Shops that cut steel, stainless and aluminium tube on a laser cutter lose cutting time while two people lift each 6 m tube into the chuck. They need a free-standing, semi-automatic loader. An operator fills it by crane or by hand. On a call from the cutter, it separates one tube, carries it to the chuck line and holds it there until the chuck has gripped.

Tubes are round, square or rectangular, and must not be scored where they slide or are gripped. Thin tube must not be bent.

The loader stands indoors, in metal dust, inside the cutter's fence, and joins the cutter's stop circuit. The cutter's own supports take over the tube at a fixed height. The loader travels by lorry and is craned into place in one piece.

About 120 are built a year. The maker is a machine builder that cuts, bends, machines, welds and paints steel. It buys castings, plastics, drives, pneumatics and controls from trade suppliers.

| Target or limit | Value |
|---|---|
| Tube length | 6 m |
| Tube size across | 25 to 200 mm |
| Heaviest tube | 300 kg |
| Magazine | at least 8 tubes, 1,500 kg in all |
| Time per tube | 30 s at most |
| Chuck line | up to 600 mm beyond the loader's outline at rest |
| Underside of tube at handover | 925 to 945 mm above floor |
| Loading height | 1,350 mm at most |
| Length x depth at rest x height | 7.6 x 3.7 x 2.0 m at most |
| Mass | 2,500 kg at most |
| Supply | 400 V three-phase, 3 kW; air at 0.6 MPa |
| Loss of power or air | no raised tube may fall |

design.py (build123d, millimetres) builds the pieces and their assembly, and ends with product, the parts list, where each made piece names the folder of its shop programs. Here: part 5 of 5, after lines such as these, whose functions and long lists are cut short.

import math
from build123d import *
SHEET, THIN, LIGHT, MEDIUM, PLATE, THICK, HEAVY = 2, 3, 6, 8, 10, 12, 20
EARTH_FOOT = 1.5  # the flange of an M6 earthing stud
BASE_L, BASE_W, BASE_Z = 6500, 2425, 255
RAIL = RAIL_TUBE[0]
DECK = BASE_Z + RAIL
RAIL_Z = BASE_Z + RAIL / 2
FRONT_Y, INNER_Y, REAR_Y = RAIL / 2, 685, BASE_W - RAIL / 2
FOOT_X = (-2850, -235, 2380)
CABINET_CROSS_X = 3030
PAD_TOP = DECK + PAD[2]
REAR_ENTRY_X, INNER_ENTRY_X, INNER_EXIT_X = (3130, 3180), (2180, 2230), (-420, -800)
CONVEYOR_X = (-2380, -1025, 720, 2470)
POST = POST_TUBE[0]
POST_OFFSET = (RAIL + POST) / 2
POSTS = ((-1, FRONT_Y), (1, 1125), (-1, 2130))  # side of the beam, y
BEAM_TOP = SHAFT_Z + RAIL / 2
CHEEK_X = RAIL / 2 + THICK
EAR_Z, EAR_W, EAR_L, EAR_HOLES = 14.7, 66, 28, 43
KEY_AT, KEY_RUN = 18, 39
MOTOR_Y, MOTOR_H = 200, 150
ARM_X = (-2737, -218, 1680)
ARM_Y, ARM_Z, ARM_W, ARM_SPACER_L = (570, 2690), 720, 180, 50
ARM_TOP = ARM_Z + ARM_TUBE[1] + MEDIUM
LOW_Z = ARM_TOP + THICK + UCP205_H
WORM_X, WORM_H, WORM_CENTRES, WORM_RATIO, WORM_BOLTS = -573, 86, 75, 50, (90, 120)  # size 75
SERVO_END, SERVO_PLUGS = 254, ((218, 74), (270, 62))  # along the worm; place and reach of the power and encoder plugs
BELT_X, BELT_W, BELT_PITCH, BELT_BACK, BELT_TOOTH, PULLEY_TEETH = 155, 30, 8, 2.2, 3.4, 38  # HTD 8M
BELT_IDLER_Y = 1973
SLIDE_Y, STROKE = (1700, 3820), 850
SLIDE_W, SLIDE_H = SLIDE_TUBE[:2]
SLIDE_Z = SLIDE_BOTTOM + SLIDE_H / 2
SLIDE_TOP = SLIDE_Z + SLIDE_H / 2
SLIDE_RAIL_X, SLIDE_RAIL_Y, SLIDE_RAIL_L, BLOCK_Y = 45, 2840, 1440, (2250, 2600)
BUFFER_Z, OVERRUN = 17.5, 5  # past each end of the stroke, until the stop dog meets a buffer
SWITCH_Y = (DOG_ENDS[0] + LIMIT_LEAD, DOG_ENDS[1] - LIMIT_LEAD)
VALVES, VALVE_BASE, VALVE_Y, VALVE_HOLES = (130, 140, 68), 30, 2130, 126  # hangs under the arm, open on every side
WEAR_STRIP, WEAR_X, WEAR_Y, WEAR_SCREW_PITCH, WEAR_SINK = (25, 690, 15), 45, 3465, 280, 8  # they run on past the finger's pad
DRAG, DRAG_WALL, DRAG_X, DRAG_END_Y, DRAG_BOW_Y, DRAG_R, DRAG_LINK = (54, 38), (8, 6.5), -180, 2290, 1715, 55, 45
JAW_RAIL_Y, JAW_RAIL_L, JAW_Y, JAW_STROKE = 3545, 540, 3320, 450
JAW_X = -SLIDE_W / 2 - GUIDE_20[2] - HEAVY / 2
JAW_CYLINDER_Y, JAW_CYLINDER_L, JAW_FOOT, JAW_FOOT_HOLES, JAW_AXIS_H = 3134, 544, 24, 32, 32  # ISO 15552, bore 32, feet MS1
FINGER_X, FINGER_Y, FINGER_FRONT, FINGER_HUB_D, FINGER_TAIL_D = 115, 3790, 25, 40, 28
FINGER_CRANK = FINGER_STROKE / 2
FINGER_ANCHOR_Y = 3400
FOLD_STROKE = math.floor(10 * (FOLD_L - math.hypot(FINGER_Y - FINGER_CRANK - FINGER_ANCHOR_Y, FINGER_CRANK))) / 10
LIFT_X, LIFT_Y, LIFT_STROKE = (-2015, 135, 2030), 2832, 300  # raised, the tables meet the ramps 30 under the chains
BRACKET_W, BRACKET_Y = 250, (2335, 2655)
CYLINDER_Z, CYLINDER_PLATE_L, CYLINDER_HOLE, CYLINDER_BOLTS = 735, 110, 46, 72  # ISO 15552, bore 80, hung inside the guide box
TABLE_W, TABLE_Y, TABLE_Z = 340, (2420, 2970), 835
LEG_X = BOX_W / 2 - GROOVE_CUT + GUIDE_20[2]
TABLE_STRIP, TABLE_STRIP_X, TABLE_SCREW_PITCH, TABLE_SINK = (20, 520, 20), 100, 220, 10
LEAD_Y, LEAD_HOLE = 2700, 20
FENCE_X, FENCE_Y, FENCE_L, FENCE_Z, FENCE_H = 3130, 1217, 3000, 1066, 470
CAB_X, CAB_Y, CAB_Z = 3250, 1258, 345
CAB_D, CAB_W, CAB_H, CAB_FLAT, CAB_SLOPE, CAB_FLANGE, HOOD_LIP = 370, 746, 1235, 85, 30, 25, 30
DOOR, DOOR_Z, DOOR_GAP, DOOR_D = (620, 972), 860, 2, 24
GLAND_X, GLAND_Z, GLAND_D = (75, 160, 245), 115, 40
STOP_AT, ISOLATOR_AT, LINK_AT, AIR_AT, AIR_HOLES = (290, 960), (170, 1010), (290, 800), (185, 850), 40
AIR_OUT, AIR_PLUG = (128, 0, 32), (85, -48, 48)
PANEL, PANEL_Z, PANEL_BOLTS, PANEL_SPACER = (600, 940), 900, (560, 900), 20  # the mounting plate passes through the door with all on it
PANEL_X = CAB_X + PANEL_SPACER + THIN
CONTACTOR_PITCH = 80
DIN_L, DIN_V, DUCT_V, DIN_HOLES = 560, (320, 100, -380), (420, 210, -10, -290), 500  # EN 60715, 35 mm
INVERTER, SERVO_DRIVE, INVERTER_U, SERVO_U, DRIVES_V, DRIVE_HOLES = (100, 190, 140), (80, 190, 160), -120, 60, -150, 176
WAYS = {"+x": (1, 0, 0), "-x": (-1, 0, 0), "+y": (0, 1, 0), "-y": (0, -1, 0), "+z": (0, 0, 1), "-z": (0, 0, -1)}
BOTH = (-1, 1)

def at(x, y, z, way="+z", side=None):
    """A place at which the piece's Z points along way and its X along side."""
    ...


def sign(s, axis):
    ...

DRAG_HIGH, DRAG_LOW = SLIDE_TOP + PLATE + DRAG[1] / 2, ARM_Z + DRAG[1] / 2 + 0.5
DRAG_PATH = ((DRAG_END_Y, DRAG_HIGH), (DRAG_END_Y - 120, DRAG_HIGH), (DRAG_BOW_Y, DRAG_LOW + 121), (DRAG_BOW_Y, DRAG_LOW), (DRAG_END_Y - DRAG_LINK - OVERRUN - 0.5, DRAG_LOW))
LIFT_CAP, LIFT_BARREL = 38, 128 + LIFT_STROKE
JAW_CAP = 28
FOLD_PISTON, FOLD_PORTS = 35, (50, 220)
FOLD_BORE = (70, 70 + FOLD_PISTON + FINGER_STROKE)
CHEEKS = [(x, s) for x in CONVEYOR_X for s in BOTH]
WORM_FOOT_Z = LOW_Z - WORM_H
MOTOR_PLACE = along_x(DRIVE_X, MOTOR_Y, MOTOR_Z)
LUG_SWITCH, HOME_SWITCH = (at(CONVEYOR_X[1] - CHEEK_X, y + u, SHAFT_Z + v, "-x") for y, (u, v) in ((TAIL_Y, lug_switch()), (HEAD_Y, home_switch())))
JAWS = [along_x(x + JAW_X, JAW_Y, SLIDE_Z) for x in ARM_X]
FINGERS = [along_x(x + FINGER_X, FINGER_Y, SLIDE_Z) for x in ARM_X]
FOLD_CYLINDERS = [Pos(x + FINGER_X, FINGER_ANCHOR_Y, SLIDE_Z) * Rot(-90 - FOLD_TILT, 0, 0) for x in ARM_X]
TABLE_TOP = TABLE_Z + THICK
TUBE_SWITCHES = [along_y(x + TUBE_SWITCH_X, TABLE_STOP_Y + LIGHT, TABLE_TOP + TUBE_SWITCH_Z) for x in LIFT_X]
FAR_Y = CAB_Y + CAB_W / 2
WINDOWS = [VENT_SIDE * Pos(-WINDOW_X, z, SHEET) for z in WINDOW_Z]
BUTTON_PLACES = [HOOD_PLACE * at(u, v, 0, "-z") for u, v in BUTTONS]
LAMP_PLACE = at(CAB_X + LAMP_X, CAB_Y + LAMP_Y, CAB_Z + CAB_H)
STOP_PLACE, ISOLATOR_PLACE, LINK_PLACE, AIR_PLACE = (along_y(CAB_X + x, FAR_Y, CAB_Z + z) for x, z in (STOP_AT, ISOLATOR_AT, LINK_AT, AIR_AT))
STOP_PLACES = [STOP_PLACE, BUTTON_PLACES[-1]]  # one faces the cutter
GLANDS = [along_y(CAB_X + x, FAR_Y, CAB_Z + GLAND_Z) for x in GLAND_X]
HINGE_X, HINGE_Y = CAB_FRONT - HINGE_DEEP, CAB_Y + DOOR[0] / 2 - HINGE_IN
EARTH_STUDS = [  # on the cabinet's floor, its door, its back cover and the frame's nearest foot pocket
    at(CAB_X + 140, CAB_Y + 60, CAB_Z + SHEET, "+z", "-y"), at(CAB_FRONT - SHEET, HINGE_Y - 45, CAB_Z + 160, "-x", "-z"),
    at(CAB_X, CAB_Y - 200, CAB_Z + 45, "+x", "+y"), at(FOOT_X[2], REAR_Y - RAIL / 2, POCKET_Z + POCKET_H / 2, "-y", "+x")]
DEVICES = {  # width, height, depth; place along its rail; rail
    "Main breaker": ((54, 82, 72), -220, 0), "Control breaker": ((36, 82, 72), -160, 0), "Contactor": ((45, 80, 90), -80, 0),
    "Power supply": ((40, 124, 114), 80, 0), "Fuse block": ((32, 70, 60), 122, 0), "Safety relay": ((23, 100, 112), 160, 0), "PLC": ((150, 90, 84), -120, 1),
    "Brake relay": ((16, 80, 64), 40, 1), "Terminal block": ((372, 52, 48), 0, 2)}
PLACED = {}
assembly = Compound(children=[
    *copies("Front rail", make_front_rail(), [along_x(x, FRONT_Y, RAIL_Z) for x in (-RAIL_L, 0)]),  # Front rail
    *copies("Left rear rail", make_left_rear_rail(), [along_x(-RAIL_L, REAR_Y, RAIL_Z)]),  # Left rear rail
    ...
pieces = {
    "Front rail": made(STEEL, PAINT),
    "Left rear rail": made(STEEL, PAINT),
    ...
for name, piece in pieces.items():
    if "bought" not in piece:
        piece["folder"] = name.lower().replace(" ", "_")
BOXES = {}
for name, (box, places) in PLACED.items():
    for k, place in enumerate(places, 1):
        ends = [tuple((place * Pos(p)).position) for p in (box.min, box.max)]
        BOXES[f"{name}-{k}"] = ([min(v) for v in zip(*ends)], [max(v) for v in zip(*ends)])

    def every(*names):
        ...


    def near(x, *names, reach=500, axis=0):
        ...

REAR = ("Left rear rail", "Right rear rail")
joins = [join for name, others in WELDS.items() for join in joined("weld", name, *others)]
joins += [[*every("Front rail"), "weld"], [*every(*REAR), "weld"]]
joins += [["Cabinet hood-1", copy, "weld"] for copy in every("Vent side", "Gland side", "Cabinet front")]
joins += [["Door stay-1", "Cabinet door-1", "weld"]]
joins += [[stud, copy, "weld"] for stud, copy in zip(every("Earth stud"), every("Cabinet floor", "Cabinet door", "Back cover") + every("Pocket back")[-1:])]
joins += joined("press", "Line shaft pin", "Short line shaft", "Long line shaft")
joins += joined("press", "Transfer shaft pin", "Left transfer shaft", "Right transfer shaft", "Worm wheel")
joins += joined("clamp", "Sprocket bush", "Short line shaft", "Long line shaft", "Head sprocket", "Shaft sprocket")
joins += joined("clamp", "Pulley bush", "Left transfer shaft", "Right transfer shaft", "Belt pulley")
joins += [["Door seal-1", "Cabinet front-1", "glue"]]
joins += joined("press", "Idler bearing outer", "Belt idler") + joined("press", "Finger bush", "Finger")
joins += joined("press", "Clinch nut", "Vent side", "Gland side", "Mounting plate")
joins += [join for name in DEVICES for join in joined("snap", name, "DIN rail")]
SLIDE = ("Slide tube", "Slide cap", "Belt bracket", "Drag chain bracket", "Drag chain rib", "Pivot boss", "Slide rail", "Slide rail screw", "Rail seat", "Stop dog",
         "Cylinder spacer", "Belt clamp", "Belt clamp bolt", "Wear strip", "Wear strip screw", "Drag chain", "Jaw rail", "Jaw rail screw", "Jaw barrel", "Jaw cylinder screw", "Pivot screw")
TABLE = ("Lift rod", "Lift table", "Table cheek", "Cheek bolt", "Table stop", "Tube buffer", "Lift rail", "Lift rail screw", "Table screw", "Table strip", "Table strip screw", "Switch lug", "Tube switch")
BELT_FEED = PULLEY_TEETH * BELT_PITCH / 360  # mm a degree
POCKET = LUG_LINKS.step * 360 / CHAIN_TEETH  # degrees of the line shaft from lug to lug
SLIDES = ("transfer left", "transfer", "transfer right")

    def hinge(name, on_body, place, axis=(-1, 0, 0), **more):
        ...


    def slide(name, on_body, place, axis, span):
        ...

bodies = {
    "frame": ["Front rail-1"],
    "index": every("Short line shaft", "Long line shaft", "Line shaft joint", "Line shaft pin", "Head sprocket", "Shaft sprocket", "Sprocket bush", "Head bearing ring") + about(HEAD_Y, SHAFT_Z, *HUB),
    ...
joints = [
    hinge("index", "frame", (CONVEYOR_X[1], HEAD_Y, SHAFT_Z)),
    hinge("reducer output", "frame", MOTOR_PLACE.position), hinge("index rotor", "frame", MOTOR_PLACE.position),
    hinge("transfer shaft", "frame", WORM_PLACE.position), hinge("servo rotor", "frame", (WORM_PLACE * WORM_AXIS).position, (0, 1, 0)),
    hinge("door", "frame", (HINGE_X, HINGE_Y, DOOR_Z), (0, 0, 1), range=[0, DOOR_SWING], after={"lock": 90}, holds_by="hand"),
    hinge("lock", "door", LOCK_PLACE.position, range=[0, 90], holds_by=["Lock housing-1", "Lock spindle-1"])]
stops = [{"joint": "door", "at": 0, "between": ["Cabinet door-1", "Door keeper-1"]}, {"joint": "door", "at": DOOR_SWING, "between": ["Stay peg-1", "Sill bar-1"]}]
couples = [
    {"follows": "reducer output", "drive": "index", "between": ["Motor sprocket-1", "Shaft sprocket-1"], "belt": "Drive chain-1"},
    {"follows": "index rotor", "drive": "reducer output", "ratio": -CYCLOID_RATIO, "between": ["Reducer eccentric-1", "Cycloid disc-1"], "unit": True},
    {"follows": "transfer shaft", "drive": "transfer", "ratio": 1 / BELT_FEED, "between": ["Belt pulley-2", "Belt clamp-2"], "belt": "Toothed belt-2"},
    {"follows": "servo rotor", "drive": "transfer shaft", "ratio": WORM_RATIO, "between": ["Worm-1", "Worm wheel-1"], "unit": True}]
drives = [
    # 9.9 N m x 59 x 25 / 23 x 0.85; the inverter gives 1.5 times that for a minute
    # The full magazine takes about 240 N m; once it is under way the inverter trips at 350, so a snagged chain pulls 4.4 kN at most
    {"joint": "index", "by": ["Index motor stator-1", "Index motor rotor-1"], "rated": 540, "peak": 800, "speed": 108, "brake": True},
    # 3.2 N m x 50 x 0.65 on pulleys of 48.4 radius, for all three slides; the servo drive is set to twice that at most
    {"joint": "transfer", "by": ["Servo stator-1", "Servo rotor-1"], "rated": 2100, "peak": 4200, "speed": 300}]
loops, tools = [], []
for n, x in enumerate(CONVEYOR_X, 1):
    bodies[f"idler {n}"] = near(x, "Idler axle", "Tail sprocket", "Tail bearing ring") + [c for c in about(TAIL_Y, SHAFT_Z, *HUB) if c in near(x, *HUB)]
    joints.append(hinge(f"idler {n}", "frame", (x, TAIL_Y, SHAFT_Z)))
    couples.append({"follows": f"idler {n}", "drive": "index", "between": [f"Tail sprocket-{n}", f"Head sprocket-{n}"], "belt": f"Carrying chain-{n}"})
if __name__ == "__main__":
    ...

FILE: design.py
    for n, (x, lift_x, name) in enumerate(zip(ARM_X, LIFT_X, SLIDES), 1):
        bodies[name] = near(x, *SLIDE) + [c for c in near(x, "Drag chain screw") if BOXES[c][0][2] > ARM_TOP]
        bodies[f"belt idler {n}"] = near(x, "Belt idler", "Idler bearing outer")
        bodies[f"jaw {n}"] = near(x, "Jaw block", "Jaw", "Jaw screw", "Jaw rod") + near(x + JAW_X, "Grip pad", "Grip pad screw", reach=20)
        bodies[f"finger {n}"] = near(x, "Finger", "Finger bush") + near(x + FINGER_X, "Grip pad", "Grip pad screw", reach=20)
        bodies[f"finger barrel {n}"] = near(x, "Finger barrel")
        bodies[f"finger rod {n}"] = near(x, "Finger rod", "Clevis screw", "Clevis nut")
        bodies[f"lift {n}"] = near(lift_x, *TABLE)
        fold = FOLD_CYLINDERS[n - 1]
        joints += [
            slide(name, "frame", (x, sum(BLOCK_Y) / 2, SLIDE_Z), (0, 1, 0), (-STROKE - OVERRUN, OVERRUN)),
            hinge(f"belt idler {n}", "frame", (x + BELT_X, BELT_IDLER_Y, LOW_Z)),
            slide(f"jaw {n}", name, JAWS[n - 1].position, (0, 1, 0), (0, JAW_STROKE)),
            hinge(f"finger {n}", name, FINGERS[n - 1].position, range=[0, 90]),
            hinge(f"finger barrel {n}", name, fold.position, range=[-5, 5]),
            slide(f"finger rod {n}", f"finger barrel {n}", (fold * Pos(0, 0, FOLD_BORE[1])).position, fold.z_axis.direction, (-FOLD_STROKE, 0)),
            slide(f"lift {n}", "frame", (lift_x, LIFT_Y, TABLE_Z), (0, 0, 1), (0, LIFT_STROKE))]
        stops += [{"joint": name, "at": end, "between": [f"Stop dog-{n}", f"Buffer-{k}"]} for end, k in ((-STROKE - OVERRUN, 2 * n - 1), (OVERRUN, 2 * n))]
        loops.append({"between": [f"finger rod {n}", f"finger {n}"], "at": [x + FINGER_X, FINGER_Y + FINGER_CRANK, SLIDE_Z - FINGER_CRANK], "axis": [1, 0, 0]})
        couples.append({"follows": f"belt idler {n}", "drive": "transfer shaft", "between": [f"Belt idler-{n}", f"Belt pulley-{n}"], "belt": f"Toothed belt-{n}"})
        if name != "transfer":
            couples.append({"follows": name, "drive": "transfer shaft", "ratio": BELT_FEED, "between": [f"Belt clamp-{n}", f"Belt pulley-{n}"], "belt": f"Toothed belt-{n}"})
        drives += [  # air at 0.6 MPa; the PLC sets the jaws' regulators by the tube, down to 0.1 MPa (80 N) for thin tube, which the offset fingers would bend
            {"joint": f"lift {n}", "by": [f"Lift barrel-{n}", f"Lift rod-{n}"], "rated": 3000, "peak": 3000, "speed": 100},
            {"joint": f"jaw {n}", "by": [f"Jaw barrel-{n}", f"Jaw rod-{n}"], "rated": 480, "peak": 480, "speed": 200},
            {"joint": f"finger rod {n}", "by": [f"Finger barrel-{n}", f"Finger rod-{n}"], "rated": 1680, "peak": 1870, "speed": 100}]
        tools += [{"on": f"Slide tube-{n}", "at": [x, FINGER_Y - 100, SLIDE_TOP + WEAR_STRIP[2]], "payload_kg": 100},
                  {"on": f"Lift table-{n}", "at": [lift_x, LIFT_Y, TABLE_TOP + TABLE_STRIP[2]], "payload_kg": 100}]

    def put(what, way=None, travel=150):
        """Steps for the copies of a name, or for a list of copies; without a way, each comes along its own Z."""
        steps = {}
        for copy in every(what) if isinstance(what, str) else what:
            name, _, k = copy.rpartition("-")
            heading = WAYS[way] if way else tuple(round(v, 4) + 0 for v in PLACED[name][1][int(k) - 1].z_axis.direction)
            steps.setdefault(heading, []).append(copy)
        return [{"put": group, "from": list(heading), "travel": travel} for heading, group in steps.items()]

    def puts(*names, way=None, travel=150):
        return [step for name in names for step in put(name, way, travel)]

    def lead(copies, *moves):
        return [{"put": copies, "path": [list(move) for move in moves]}]

    def group(name, steps, way, travel):
        return [{"group": name, "steps": steps}, {"put": ["@" + name], "from": list(WAYS[way]), "travel": travel}]

    order = put(["Front rail-1"], "+z") + put(["Front rail-2"], "+z")
    order += puts("End cross member", "Cabinet cross member", "Short cross member", "Inner rail", "Long cross member", *REAR, "Short sling beam", "Long sling beam", "Post stub", way="+z")
    order += put("Rail cap") + puts("Cable guide", "Pocket top", "Pocket back", "Pocket cheek", "Pocket floor", "Foot sleeve", way="-z")
    order += puts("Sling pad", "Post pad", "Motor bed", "Motor jack bar", "Pedestal plate", "End seat", "Lift base", way="+z") + puts("Pedestal gusset", "Lift knee", way="+y", travel=250)
    order += puts("Conveyor post", "Post cap", "Conveyor beam", "Post gusset", "Head plate", "Tail plate", way="+z", travel=250)
    order += put(["Earth stud-4"], travel=40) + put("Grommet", travel=200) + put("Levelling foot", "-z") + [step for y, s in ((FRONT_Y, -1), (REAR_Y, 1)) for step in lead(near(y, "Foot lock nut", axis=1), (0, 0, 40), (0, s * 150, 0))]

    def stand(x):
        """The spacers and foot between and under a pair of posts."""
        spacers, caps, feet = (near(x, "Pedestal " + name, reach=100) for name in ("spacer", "cap", "foot"))
        return put(spacers, "-y") + put(caps, travel=60) + put(feet, "-z")

    for n, x in enumerate(ARM_X, 1):
        here = lambda name, way=None: put(near(x, name), way)
        steps = here("Arm deck") + here("Arm tube", "-z") + here("Arm spacer", "-z") + [step for k in range(3) for step in put(near(x, "Arm cap")[k::3])] + here("Pedestal post", "-z") + stand(x)
        steps += here("Drag chain tray", "-z") + here("Tray rib", "+z") + here("Tension pad") + here("Bearing pad") + here("Buffer block", "+z") + here("Valve block", "-z") + here("Valve screw")
        order += group(f"arm {n}", steps, "+z", 300)
    order += group("drive pedestal", put("Drive plate") + put("Drive post", "-z") + stand(WORM_X), "+z", 300) + put("Pedestal bolt", travel=40)

    order += puts("Edge strip", "Ramp strip", "Tail strip", "Head strip", "Edge screw", travel=40)
    order += put("Chain guide", "+z") + put("Guide screw") + put("Tail sprocket", "+z", 200) + put("Nut plate", "+z", 200) + put("Idler axle", "+x", 250)
    order += lead(every("Axle key"), (-KEY_RUN, 0, 0), (0, 0, 200))
    for s in BOTH:
        side = lambda *names: [c for x in CONVEYOR_X for c in near(x + s * CHEEK_X, *names, reach=50)]
        order += put(side("Bearing plate"), sign(s, "x")) + put(side("Tail bearing", "Tail bearing ring")) + put(side("Head bearing", "Head bearing ring"))
    order += puts("Tail bearing bolt", "Head bearing bolt")
    for k, (_, s) in enumerate(CHEEKS, 1):
        order += group(f"jack {k}", put([f"Jack block-{k}"]) + put([f"Jack bolt-{k}"]) + put([f"Jack nut-{k}"]), sign(s, "x"), 100)
    order += put("Jack block screw", travel=60)
    for k, sprocket in enumerate(every("Head sprocket", "Shaft sprocket"), 1):
        order += group(f"sprocket {k}", put([sprocket]) + put([f"Sprocket bush-{k}"], travel=50), "-y", 250)
    order += put("Line shaft joint", "-y", 250) + put("Short line shaft", "-x", 2100) + put("Long line shaft", "+x", 3400)
    order += put("Line shaft pin")
    order += put(every("Reducer housing", "Reducer pin ring", "Reducer output", "Cycloid disc", "Reducer eccentric", "Index motor stator", "Index motor rotor", "Index motor brake", "Fan cowl"), "+z", 200)
    order += [step for s in BOTH for step in lead(near(MOTOR_Y + s * 95, "Motor bolt", reach=30, axis=1), (0, 0, 14), (0, s * 28, 0), (0, 0, 20), (0, s * 60, 0), (0, 0, 300))] + put("Motor jack screw", travel=60) + put("Motor key", "+z") + put("Motor sprocket", "-x", 90)

    order += put(every("Worm housing", "Worm wheel", "Worm", "Servo stator", "Servo rotor", "Servo encoder"), "+z", 300) + [step for s in BOTH for step in lead(near(INNER_Y + s * 60, "Worm drive bolt", reach=30, axis=1), (0, 0, -40), (0, s * 200, 0))]
    order += put("Transfer shaft joint", "-x", 60) + put("Double shaft joint", "+x", 60) + put(every("Pillow block", "Pillow block ring"), "+z") + put("Pillow block bolt")
    order += put("Belt pulley", "+z") + put("Pulley bush", travel=50)
    order += put("Left transfer shaft", "-x", 2300) + put("Right transfer shaft", "+x", 2300) + put("Transfer shaft pin")
    order += puts("Hub set screw", "Ring set screw", travel=40)
    order += [{"put": every("Carrying chain", "Drive chain"), "in_place": "wound"}]
    for step in put("Lug nut"):
        for s in BOTH:
            nuts = [c for x in CONVEYOR_X for c in near(x + s * EAR_HOLES / 2, "Lug nut", reach=5) if c in step["put"]]
            order += lead(nuts, (s * 20, 0, 0), Vector(step["from"]) * -80)
    order += puts("Lug", "Lug screw", "Lug switch", travel=60)

    order += put("Limit switch", travel=100) + put("Buffer", travel=40)
    for n, x in enumerate(ARM_X, 1):
        here = lambda name, way=None, travel=150: put(near(x, name), way, travel)
        steps = here("Slide tube", "+z") + here("Slide cap") + here("Belt bracket", "+x") + here("Drag chain bracket") + here("Drag chain rib", "+z") + here("Pivot boss") + here("Stop dog")
        for name in ("Rail seat", "Slide rail", "Slide rail screw", "Wear strip", "Wear strip screw", "Jaw rail", "Jaw rail screw"):
            steps += here(name)
        steps += here("Jaw block", "+y", 600) + here("Cylinder spacer") + put(near(x, "Jaw barrel", "Jaw rod"), "-x") + here("Jaw cylinder screw") + here("Jaw", "+y", 60) + here("Jaw screw")
        steps += group(f"finger {n}", here("Finger") + here("Finger bush") + put(near(x, "Finger barrel", "Finger rod"), "-y") + here("Clevis screw") + here("Clevis nut"), "+x", 100)
        steps += here("Pivot screw") + here("Grip pad") + here("Grip pad screw")
        order += group(f"slide {n}", steps + here("Slide block", "+y", 1400), "+z", 200) + here("Slide block screw")
        steps = here("Idler pin") + group(f"idler {n}", here("Belt idler") + put([f"Idler bearing inner-{2 * n - 1}", f"Idler bearing outer-{2 * n - 1}"], "-x") + here("Idler spacer")
                                         + put([f"Idler bearing inner-{2 * n}", f"Idler bearing outer-{2 * n}"], "+x"), "+x", 60)
        order += group(f"tensioner {n}", steps + here("Idler washer") + here("Idler screw") + here("Tension plate", "-x") + here("Idler pin bolt"), "+x", 100)
    order += put("Tension bolt") + [{"put": every("Toothed belt"), "in_place": "wound"}] + put("Belt clamp", "-z", 40) + put("Belt clamp bolt")
    order += put(every("Drag chain", "Drag chain anchor"), "-x") + put("Drag chain screw", travel=50)

    for n, x in enumerate(LIFT_X, 1):
        here = lambda name, way=None, travel=60: put(near(x, name), way, travel)
        table = here("Lift table") + here("Table stop", "+z") + here("Switch lug", "+z") + here("Table cheek", "-z") + here("Cheek bolt") + here("Tube buffer")
        table += here("Lift rail") + here("Lift rail screw") + here("Table strip") + here("Table strip screw") + here("Tube switch")
        steps = here("Lift foot") + here("Lift upright") + here("Lift gusset", "+z", 200) + here("Lift shelf") + here("Shelf gusset", "+y", 350) + here("Guide box end", "+z")
        steps += here("Guide box side") + here("Left guide box side") + here("Cylinder plate", travel=150) + here("Lead bush", travel=150)
        steps += [step for s in BOTH for step in put(near(x + s * LEG_X, "Lift block", reach=50), sign(s, "x"), 60)] + here("Lift block screw")
        steps += put(near(x, "Lift barrel", "Lift rod"), "-z", 500) + here("Lift cylinder screw") + group(f"table {n}", table, "+z", 520) + here("Table screw")
        order += group(f"lift {n}", steps, "+z", 300)
    order += put("Lift bolt", travel=40)

    for s, name in zip(BOTH, ("far end plate", "near end plate")):
        pads, posts, rails, ribs, caps, skin = (near(s * FENCE_X, "End " + n) for n in ("pad", "post", "plate rail", "plate rib", "plate cap", "plate skin"))
        steps = put(rails[:1], "+z") + put(ribs, "+z") + put(rails[1:], "+z") + put(caps) + put(skin, sign(-s, "x")) + put(posts[::2], "-z") + put(posts[1::2], "-z") + put(pads, "-z")
        order += group(name, steps, "+z", 300)
    order += put("End pad bolt", travel=60)

    def earth(k):
        return put([f"Earth terminal-{k}"], travel=40) + put([f"Earth nut-{k}"], travel=40)

    steps = put("Cabinet floor") + put(["Earth stud-1"]) + [step for k in (0, 1) for step in put(every("Outrigger")[k::2], "-z") + put(every("Outrigger cap")[k::2])] + put("Outrigger flange", "-x")
    steps += group("front", put("Cabinet front") + puts("Door jamb", "Sill bar", "Hinge lug", "Door keeper", way="-x"), "+x", 100)
    for name, s in zip(("Vent side", "Gland side"), BOTH):
        steps += group(name.lower(), put(name) + put(near(CAB_Y + s * CAB_W / 2, "Clinch nut", reach=CAB_FLANGE, axis=1), travel=40), sign(s, "y"), 150)
    steps += put("Cabinet hood", "+z") + [{"put": every("Door seal"), "in_place": "threaded"}]
    steps += [{"group": "door", "steps": put("Cabinet door") + put("Door stay", "-x") + put(["Earth stud-2"]) + earth(2)}]
    steps += [{"put": ["@door"], "turn": {"at": [HINGE_X, HINGE_Y, DOOR_Z], "axis": [0, 0, 1], "angle": 30}, "path": [[0, -10, 0], [300, 0, 0]]}]
    steps += [step for pin, s in zip(every("Hinge pin", "Stay peg"), (1, -1, 1)) for step in lead([pin], (0, 0, s * 30), (-450, 0, 0))]
    steps += [step for copy in ("Earth terminal-1", "Earth nut-1") for step in lead([copy], (0, 0, 40), (-300, 0, 0))]
    steps += put(every("Lock housing", "Lock spindle")) + puts("Push button", "Stop button", "Isolator", "Signal lamp", "Cutter socket", "Cable gland", "Mains inlet", "Air unit")
    steps += [step for nut, place in zip(every("Panel nut", "Gland nut"), PLACED["Panel nut"][1] + PLACED["Gland nut"][1]) for step in lead([nut], place.z_axis.direction * -70, (-450, 0, 0))]
    steps += put("Lock tongue", "-x", 450) + put("Lock screw", travel=450) + lead(every("Air unit screw"), (0, -60, 0), (-450, 0, 0)) + lead(every("Filter fan", "Outlet filter"), (0, 40, 0), (-450, 0, 0)) + put("Fan screw")
    inside = put("Back cover") + put(["Earth stud-3"]) + earth(3) + put("Panel spacer")
    inside += group("mounting plate", put("Mounting plate") + put(near(PANEL_X, "Clinch nut", reach=10), travel=40), "+x", 150)
    inside += puts("Panel screw", "DIN rail", "Wire duct", "Inverter", "Servo drive", "Plate screw", *DEVICES)
    steps += [{"group": "back", "steps": inside}] + lead(["@back"], (-100, 0, 0), (0, 0, 60), (-200, 0, 0))
    order += group("cabinet", steps + put("Cover screw"), "+x", 200) + put("Clamp plate") + put("Spacer tube", "-z") + put("Outrigger bolt", travel=135) + earth(4)

    def route(d, *corners, finish="black rubber"):
        """A cable through corners x, y, z, each rounded to four diameters; a fourth entry names a body other than the frame."""
        corners = [tuple(c) for c, last in zip(corners, (None, *corners)) if last is None or tuple(c) != tuple(last)]
        points, carriers = [Vector(c[:3]) for c in corners], [c[3] if len(c) > 3 else "frame" for c in corners]
        legs = [b - a for a, b in zip(points, points[1:])]
        through = [(carriers[0], points[0], legs[0])]
        room = [leg.length * (0.95 if k in (0, len(legs) - 1) else 0.49) for k, leg in enumerate(legs)]
        for k, (body, point, a, b) in enumerate(zip(carriers[1:], points[1:], legs, legs[1:])):
            back = min(4 * d * math.tan(math.radians(a.get_angle(b)) / 2), *room[k:k + 2])
            through += [(body, point - a.normalized() * back, a)] + [(body, point + b.normalized() * back, b)] * (back > 0.1)
        through.append((carriers[-1], points[-1], legs[-1]))
        return {"d": d, "finish": finish, "through": [[body, [round(v, 1) for v in p], [round(v, 3) for v in way.normalized()]] for body, p, way in through]}

    def hose(d, *corners):
        return route(d, *corners, finish="#202022 plastic")

    def earth_wire(*corners):
        return route(4, *corners, finish="#7da428 plastic")

    def terminal(name, side, shift=0):
        """On the mounting plate: a device's upper (1) or lower (-1) terminal, and the duct that its wire enters."""
        drive = {"Inverter": (INVERTER_U, DRIVES_V, INVERTER[1] - 32), "Servo drive": (SERVO_U, DRIVES_V, SERVO_DRIVE[1] - 32)}
        u, v, h = drive.get(name) or (DEVICES[name][1], DIN_V[DEVICES[name][2]], DEVICES[name][0][1])
        duct = min((k for k in DUCT_V if (k - v) * side > 0), key=lambda k: abs(k - v))
        return CAB_Y + u + shift, PANEL_Z + v + side * h / 2, PANEL_Z + duct

    def to_duct_end(end, side, depth):
        y, z, duct = end
        return [(PANEL_X + depth, y, z), (PANEL_X + depth, y, duct), (PANEL_X + depth, CAB_Y + side * (DIN_L / 2 + 25), duct)]

    def wire(d, a, b, depth, side=-1):
        there, back = to_duct_end(a, side, depth), to_duct_end(b, side, depth)[::-1]
        return route(d, *(there[:2] + back[1:] if a[2] == b[2] else there + back), finish="grey plastic")

    def to_panel(d, end, side, depth, place, length):
        """From a terminal, forward past the devices, to the back of something set in the cabinet's wall."""
        start, tip, near_tip = to_duct_end(end, side, depth), (place * Pos(0, 0, -length)).position, (place * Pos(0, 0, -length - 6 * d - 25)).position
        rise = [(start[-1][0], start[-1][1], near_tip.Z)] if abs(near_tip.Z - start[-1][2]) > 100 and near_tip.X - start[-1][0] > 30 else []
        return route(d, *start, *rise, near_tip, tip, finish="grey plastic")

    def from_terminals(depth, y, down_to):
        return [(PANEL_X + depth, CAB_Y + y, z) for z in (PANEL_Z + DIN_V[2] - DEVICES["Terminal block"][0][1] / 2, down_to)]

    def from_gland(gland, y, i, j):
        """From the terminals, out of a gland and along the underside of the cabinet's cross member; i and j set it off from its neighbours."""
        x, z, low = CAB_X + GLAND_X[gland] + i, CAB_Z + GLAND_Z + j, BASE_Z - 14 + j
        return [*from_terminals(22, y, z - 55), (x, CAB_Y + 230, z - 55), (x, CAB_Y + 300, z), (x, FAR_Y + 100 + j, z), (x, FAR_Y + 100 + j, low),
                (CABINET_CROSS_X + 30 * gland + i, FAR_Y + 100 + j, low), (CABINET_CROSS_X + 30 * gland + i, REAR_Y - 90 + 40 * gland + i, low)]

    def motor_cable(d, k, i, j):
        """On under the end cross member and through the inner rail, out of its hole k."""
        start = from_gland(0, -100 + 30 * k + i, i, j)
        (_, y, z), up = start[-1], RAIL_Z + j + 15 - 15 * k
        return start + [(FOOT_X[2] + i, y, z), (FOOT_X[2] + i, INNER_Y + 110, z), (INNER_ENTRY_X[k], INNER_Y + 110 + i, z - 45), (INNER_ENTRY_X[k], INNER_Y + i, z - 45),
                        (INNER_ENTRY_X[k], INNER_Y + i, up), (INNER_EXIT_X[k] + 150, INNER_Y - 20 + i, RAIL_Z + j), (INNER_EXIT_X[k] + i, INNER_Y - 20 + i, RAIL_Z + j), (INNER_EXIT_X[k] + i, INNER_Y + 115 + j, RAIL_Z + j)]

    def to_servo(d, i, j, reach, length):
        x, y, low = WORM_X + 2 * i, INNER_Y + 115 + j, WORM_FOOT_Z - 35 + j
        return route(d, *motor_cable(d, 0, i, j), (x, y, RAIL_Z + j), (x, y, DECK + 120 + j), (x, INNER_Y - 50, DECK + 120 + j), (x, INNER_Y - 50, low),
                     (WORM_X, INNER_Y - reach, low), (WORM_X, INNER_Y - reach, LOW_Z + WORM_CENTRES - length))

    VALVE_Z, SLOT_Z, RISER_Y = ARM_Z - LIGHT - VALVE_BASE / 2, ARM_Z + 45, BASE_W + 55

    def to_valves(x, y, rise):
        """Between an arm's tubes, over its pedestal and down to the valve block's rear face."""
        return [(x, y, SLOT_Z + rise), (x, REAR_Y - 60, SLOT_Z + rise), (x, REAR_Y - 125, VALVE_Z + rise), (x, VALVE_Y + VALVES[1] / 2, VALVE_Z + rise)]

    def riser(x, i, j):
        """Out of the rear rail and up behind an arm's pedestal."""
        return [(x + i, REAR_Y - 10 + j, RAIL_Z + j), (x + i, RISER_Y + j, RAIL_Z + j), *to_valves(x + 2 * i, RISER_Y + j, -j / 2)]

    def through_drag_chain(x, body, u):
        x0, low = x + DRAG_X + u, VALVE_Z - 10
        return [(x - VALVES[0] / 2, VALVE_Y + 2 * u, low), (x0, VALVE_Y + 2 * u, low), (x0, DRAG_END_Y + 60, low), (x0, DRAG_END_Y + 60, DRAG_LOW),
                (x0, DRAG_BOW_Y + DRAG_R, DRAG_LOW, body), (x0, DRAG_BOW_Y + 0.3 * DRAG_R, DRAG_LOW + 0.3 * DRAG_R, body), (x0, DRAG_BOW_Y, DRAG_LOW + DRAG_R, body),
                (x0, DRAG_BOW_Y, DRAG_PATH[2][1] - 0.8 * DRAG_R, body), (x0, DRAG_BOW_Y + 0.3 * DRAG_R, DRAG_PATH[2][1] - 0.2 * DRAG_R, body), (x0, DRAG_BOW_Y + DRAG_R, DRAG_PATH[2][1] + 10, body),
                (x0, *DRAG_PATH[1], body), (x0, DRAG_END_Y + 60 - u, DRAG_HIGH, body)]

    def to_jaw(x, body, u, y, reach):
        start = through_drag_chain(x, body, u)
        return start + [(start[-1][0], start[-1][1] + 80, SLIDE_Z, body), (start[-1][0], y, SLIDE_Z, body), (x + JAW_X - reach, y, SLIDE_Z, body)]

    def to_finger(x, n, body, u, along, rise, reach):
        start, end = through_drag_chain(x, body, u), (FOLD_CYLINDERS[n - 1] * Pos(-reach, -rise, along)).position
        side = x + SLIDE_W / 2 + 4 + (u - 3) / 3
        return start + [(side, start[-1][1], DRAG_HIGH, body), (side, start[-1][1] + 80, SLIDE_TOP + u - 18, body), (side, FINGER_ANCHOR_Y + 8, SLIDE_TOP + u - 18, body),
                        (side, end.Y, end.Z, body), (*end, f"finger barrel {n}")]

    def to_lift(x, lift_x, k, end_y):
        """From the valve block, down behind the pedestal and along the rear rail to a lift's side."""
        i, y, z = 26 - 6.5 * (k % 2), RISER_Y + 20 + 8 * (k // 2), DECK - 30 - 7 * k
        return [*to_valves(x + i, y, 8 * (k // 2) - 4)[::-1], (x + i, y, z), (lift_x - BRACKET_W / 2 - 20, y, z), (lift_x - BRACKET_W / 2 - 20, end_y, z)]

    # Rails: 400 V three-phase, 16 A, from the inlet through the isolator and the C16 breaker; 24 V, 5 A (3.6 A drawn), from the power supply behind the C4 breaker,
    #   through four 2 A fuses: the PLC with its sensors; the safety relay with contactors and brake; the valves' coils, by way of the safety relay; the fan.
    # Air at 0.6 MPa: from the filter regulator through the exhaust valve, looped from valve block to valve block, and on by two hoses to each cylinder.
    # Both stop buttons, in series with the cutter's stop and gate by way of the cutter socket: two channels to the safety relay. It drops both contactors
    #   ahead of the inverter and the servo drive, the brake's relay, and, by its wire to the terminals, the exhaust valve and the coils of all nine valves.
    #   These spring to centre and vent their cylinders: the lifts stand on their check valves, the jaws go slack, the fingers keep their end locks.
    #   The exhaust valve (7 x 0.5 lead) reports back to the relay, and refills slowly; its pressure switch goes to the PLC.
    # Index motor, 3.5 A: inverter, 4.2 A and 6.3 A peak; its 24 V 1 A brake: brake relay; both by one cable, 4 x 1.5 + 2 x 0.75.
    # Servo motor, 3 A and 9 A peak: servo drive, 10 A peak, by 4 x 1.5 screened; its encoder: the drive's feedback input, by 3 x 2 x 0.25 screened.
    # Valves (18 coils of 1 W), jaw regulators, and the reed, stroke, tube, limit and lug switches (10 at the middle block): each block's node,
    #   by one 5 x 0.75 lead with the PLC's IO-Link line, the sensors' 24 V and the coils' switched 24 V.
    # Buttons, lamp, brake relay, drives and the cutter's handshake: 12 inputs and 11 outputs of the PLC. 43 of the 60 terminals are taken.
    # Fan (6 W): blows in through the lower filter; the air leaves by the upper one.
    # Earth: from the inlet to the terminals, whose rail is screwed to the mounting plate; from there a wire to each earth stud, and a core to each motor.
    inlet = GLANDS[2] * Pos(0, 0, -14)
    cables = [
        route(10, inlet.position, (inlet * Pos(0, 0, -70)).position, (CAB_X + ISOLATOR_AT[0], FAR_Y - 120, CAB_Z + 400), (ISOLATOR_PLACE * Pos(0, 0, -120)).position, (ISOLATOR_PLACE * Pos(0, 0, -60)).position),
        to_panel(4, terminal("Terminal block", 1, 120), 1, 28, inlet * Pos(10, 0), 0),
        to_panel(7, terminal("Main breaker", 1, 20), 1, 40, ISOLATOR_PLACE * Pos(0, 5), 60),
        wire(7, terminal("Main breaker", -1, -20), terminal("Contactor", -1), 40), wire(5, terminal("Main breaker", -1, 20), terminal("Control breaker", -1), 28),
        wire(7, terminal("Contactor", 1), terminal("Contactor", 1, CONTACTOR_PITCH), 30), wire(5, terminal("Control breaker", 1), terminal("Power supply", 1), 20),
        wire(7, terminal("Contactor", -1, CONTACTOR_PITCH), terminal("Inverter", 1, -40), 45), wire(7, terminal("Inverter", 1, 40), terminal("Servo drive", 1, -20), 45),
        wire(4, terminal("Power supply", -1), terminal("Fuse block", -1), 20), wire(4, terminal("Fuse block", 1), terminal("Safety relay", 1), 20),
        wire(4, terminal("Fuse block", 1), terminal("PLC", 1, 40), 26, 1),
        wire(4, terminal("Safety relay", -1), terminal("Contactor", -1, CONTACTOR_PITCH), 32), wire(4, terminal("Safety relay", -1), terminal("Contactor", -1), 19),
        wire(4, terminal("Safety relay", -1), terminal("Brake relay", 1), 38), wire(4, terminal("PLC", -1, 40), terminal("Brake relay", -1), 20),
        wire(5, terminal("PLC", -1), terminal("Inverter", 1), 38), wire(5, terminal("PLC", -1, 40), terminal("Servo drive", 1, 20), 38),
        wire(6, terminal("PLC", -1, -40), terminal("Terminal block", 1, -120), 26), wire(4, terminal("Brake relay", -1), terminal("Terminal block", 1, 80), 20, 1),
        wire(7, terminal("Inverter", -1, -40), terminal("Terminal block", 1, -80), 30), wire(7, terminal("Servo drive", -1, -20), terminal("Terminal block", 1, -40), 30),
        wire(5, terminal("Servo drive", -1, 20), terminal("Terminal block", 1), 22), wire(6, terminal("Safety relay", -1), terminal("Terminal block", 1, 160), 30, 1),
        *[to_panel(4, terminal("Safety relay", 1), 1, 25 + 10 * k, place, 45) for k, place in enumerate(STOP_PLACES)], to_panel(4, terminal("PLC", 1, -40), -1, 18, LAMP_PLACE, 20),
        to_panel(4, terminal("Safety relay", 1), 1, 31, LINK_PLACE * Pos(3, 0), 25), to_panel(4, terminal("PLC", 1), 1, 40, LINK_PLACE * Pos(-3, 0), 25),
        *[to_panel(4, terminal("PLC", 1), 1, 18 + 4 * k, place, 45) for k, place in enumerate(BUTTON_PLACES[:-1])],
        to_panel(4, terminal("Fuse block", 1), -1, 32, WINDOWS[0] * at(50, 50, 0, "-z"), 58),
        route(10, *motor_cable(10, 1, 0, 7), (INNER_EXIT_X[1], INNER_Y + 122, DECK + 45), (INNER_EXIT_X[1], MOTOR_Y + 230, DECK + 45),
              (MOTOR_PLACE * Pos(230, 20, 345)).position, (MOTOR_PLACE * Pos(135, 20, 345)).position),
        to_servo(9, -5, -4, *SERVO_PLUGS[0]), to_servo(6, 6, -4, *SERVO_PLUGS[1])]
    air, plug, (*inside, outside) = (AIR_PLACE * Pos(AIR_OUT)).position, (AIR_PLACE * Pos(AIR_PLUG)).position, from_gland(1, 160, -8, 6)[:5]
    cables += [route(6, *inside, (outside[0], FAR_Y + 65, outside[2]), (outside[0], FAR_Y + 65, plug.Z - 300), plug - Vector(0, 0, 120), plug)]
    cables += [hose(10, air, (CAB_X + 10, air.Y, air.Z), (CAB_X + 10, air.Y, BASE_Z - 60), (REAR_ENTRY_X[1], REAR_Y - 100, BASE_Z - 60), (REAR_ENTRY_X[1], REAR_Y, BASE_Z - 60),
                    (REAR_ENTRY_X[1], REAR_Y, RAIL_Z + 15), (ARM_X[2] + 150, REAR_Y - 14, RAIL_Z - 4), *riser(ARM_X[2], 5.5, -4))]
    cables += [hose(10, *riser(a, -5.5, -4)[::-1], *riser(b, 5.5, -4)) for a, b in zip(ARM_X[1:], ARM_X)]

    for n, (x, lift_x, body, (i, j)) in enumerate(zip(ARM_X, LIFT_X, SLIDES, ((0, 5), (-5, -4), (5, -4))), 1):
        start, port, lift = from_gland(1, 30 * n, i, j), lift_x - 61.5, f"lift {n}"
        switch = (TUBE_SWITCHES[n - 1] * Pos(0, 0, 30)).position
        cables += [
            route(7, *start[:-1], (start[-1][0], REAR_Y - 130, start[-1][2]), (REAR_ENTRY_X[0] + i, REAR_Y - 70, BASE_Z - 45), (REAR_ENTRY_X[0] + i, REAR_Y + j, BASE_Z - 45),
                  (REAR_ENTRY_X[0] + i, REAR_Y + j, RAIL_Z + 8 * n), (x + 150, REAR_Y - 3 - 8 * n, RAIL_Z + 8 * n), *riser(x, 0, 7)),
            hose(6, *to_jaw(x, body, -15, JAW_CYLINDER_Y - JAW_CAP / 2, 36.5)), hose(6, *to_jaw(x, body, -3, JAW_CYLINDER_Y - JAW_CYLINDER_L + JAW_CAP / 2, 36.5)),
            route(4, *to_jaw(x, body, -9, JAW_CYLINDER_Y - JAW_CYLINDER_L + JAW_CAP + 22, 23.5)),
            hose(6, *to_finger(x, n, body, 3, FOLD_PORTS[0], 41, 6)), hose(6, *to_finger(x, n, body, 9, FOLD_PORTS[1], 41, 6)), route(4, *to_finger(x, n, body, 15, 130, 30, 17)),
            hose(6, *to_lift(x, lift_x, 0, LIFT_Y), (port, LIFT_Y, CYLINDER_Z - LIFT_BARREL + LIFT_CAP / 2)),
            hose(6, *to_lift(x, lift_x, 1, LIFT_Y + 8), (port - 20, LIFT_Y + 8, DECK - 37), (port - 20, LIFT_Y, CYLINDER_Z - LIFT_CAP / 2), (port, LIFT_Y, CYLINDER_Z - LIFT_CAP / 2)),
            route(4, *to_lift(x, lift_x, 2, LIFT_Y + 16), (port - 30, LIFT_Y + 16, DECK - 44), (port - 30, LIFT_Y + 16, DECK + 15), (port - 10, LIFT_Y + 16, DECK + 15), (lift_x - 48.5, LIFT_Y, DECK + 15)),
            route(4, *to_lift(x, lift_x, 3, LEAD_Y), (lift_x, LEAD_Y, DECK - 51, lift), (lift_x, LEAD_Y, TABLE_Z - 15, lift), (switch.X, LEAD_Y + 60, TABLE_Z - 15, lift),
                  (switch.X, switch.Y + 25, TABLE_Z - 15, lift), (switch.X, switch.Y + 25, switch.Z, lift), (*switch, lift))]
    for y, u in zip(SWITCH_Y, (12, 0)):
        x, front = ARM_X[1], VALVE_Y - VALVES[1] / 2
        cables.append(route(3, (x, y, ARM_TOP - MEDIUM - 30), (x, y, ARM_Z + 15), (x + u, front - 90, ARM_Z + 15), (x + u, front - 40, VALVE_Z), (x + u, front, VALVE_Z)))
    floor, door, back, frame = ((stud * Pos(20, 0, EARTH_FOOT + 2.5)).position for stud in EARTH_STUDS)
    cables += [
        earth_wire(*from_terminals(30, -125, floor.Z), (floor.X, CAB_Y - 125, floor.Z), floor),
        earth_wire(*from_terminals(30, 140, door.Z - 45), (HINGE_X - 150, CAB_Y + 140, door.Z - 45), (HINGE_X - 150, CAB_Y + 140, door.Z + 120),
                   (HINGE_X - 50, door.Y, door.Z - 45, "door"), (door.X, door.Y, door.Z - 45, "door"), (*door, "door")),
        earth_wire(*from_terminals(22, -140, back.Z), (back.X, CAB_Y - 140, back.Z), back),
        earth_wire(*from_gland(0, 120, 2, -11), (frame.X + 160, REAR_Y - 88, BASE_Z - 25), (frame.X + 80, frame.Y, frame.Z), frame)]
    lug, home = ((place * Pos(0, 0, 30)).position for place in (LUG_SWITCH, HOME_SWITCH))
    x, y, edge = CONVEYOR_X[1] - POST_OFFSET - 30, POSTS[2][1] + POST / 2 + 5, CONVEYOR_X[1] - RAIL / 2 - 4

    def down_the_post(k, z):
        """Down the second conveyor's rear post and along the rear rail to the middle valve block."""
        u, v = ARM_X[1] - 40 - 8 * k, REAR_Y - 88 - 6 * k
        return [(x + 6 * k, y, z), (x + 6 * k, y, PAD_TOP + 5), (x + 6 * k, v, DECK + 5), (u, v, DECK + 5), (u, v, VALVE_Z), (u, VALVE_Y + VALVES[1] / 2, VALVE_Z)]

    cables += [route(4, lug, (x, lug.Y, lug.Z), *down_the_post(0, lug.Z)),
               route(4, home, (x, home.Y, home.Z), (x, FRONT_Y, BEAM_TOP + 4), (edge, FRONT_Y + 200, BEAM_TOP + 4), (edge, y - 200, BEAM_TOP + 4), (x + 6, y - 60, BEAM_TOP + 10), *down_the_post(1, BEAM_TOP + 10))]

    def all_three(name, value):
        return {f"{name} {n}": value for n in (1, 2, 3)}

    product = {
        "name": "Semi-automatic chain loader for a tube laser cutter",
        "yearly": 120,
        "pieces": pieces, "bodies": bodies, "joins": joins, "joints": joints, "stops": stops, "loops": loops, "couples": couples,
        "bends": [["Door seal-1", "Cabinet door-1"]], "drives": drives, "tools": tools, "cables": cables, "order": order,
        "carries": [{"on": every("Carrying chain"), "newtons": 15000}],
        "show": [
            {"move": {"transfer": -STROKE}, "seconds": 1.2},
            {"move": all_three("lift", LIFT_STROKE), "seconds": 0.9},
            {"move": {"index": POCKET}, "seconds": 0.9},
            {"move": all_three("lift", 0), "seconds": 0.9},
            {"move": all_three("jaw", 300), "seconds": 0.6},
            {"move": {"transfer": 0}, "seconds": 1.2},
            {"move": {**all_three("jaw", 0), **all_three("finger rod", -FOLD_STROKE)}, "seconds": 0.7},
            {"move": all_three("finger rod", 0), "seconds": 0.4}],
        "spec": {"grams": 1900000, "volts": 400, "watts": 3000},
    }
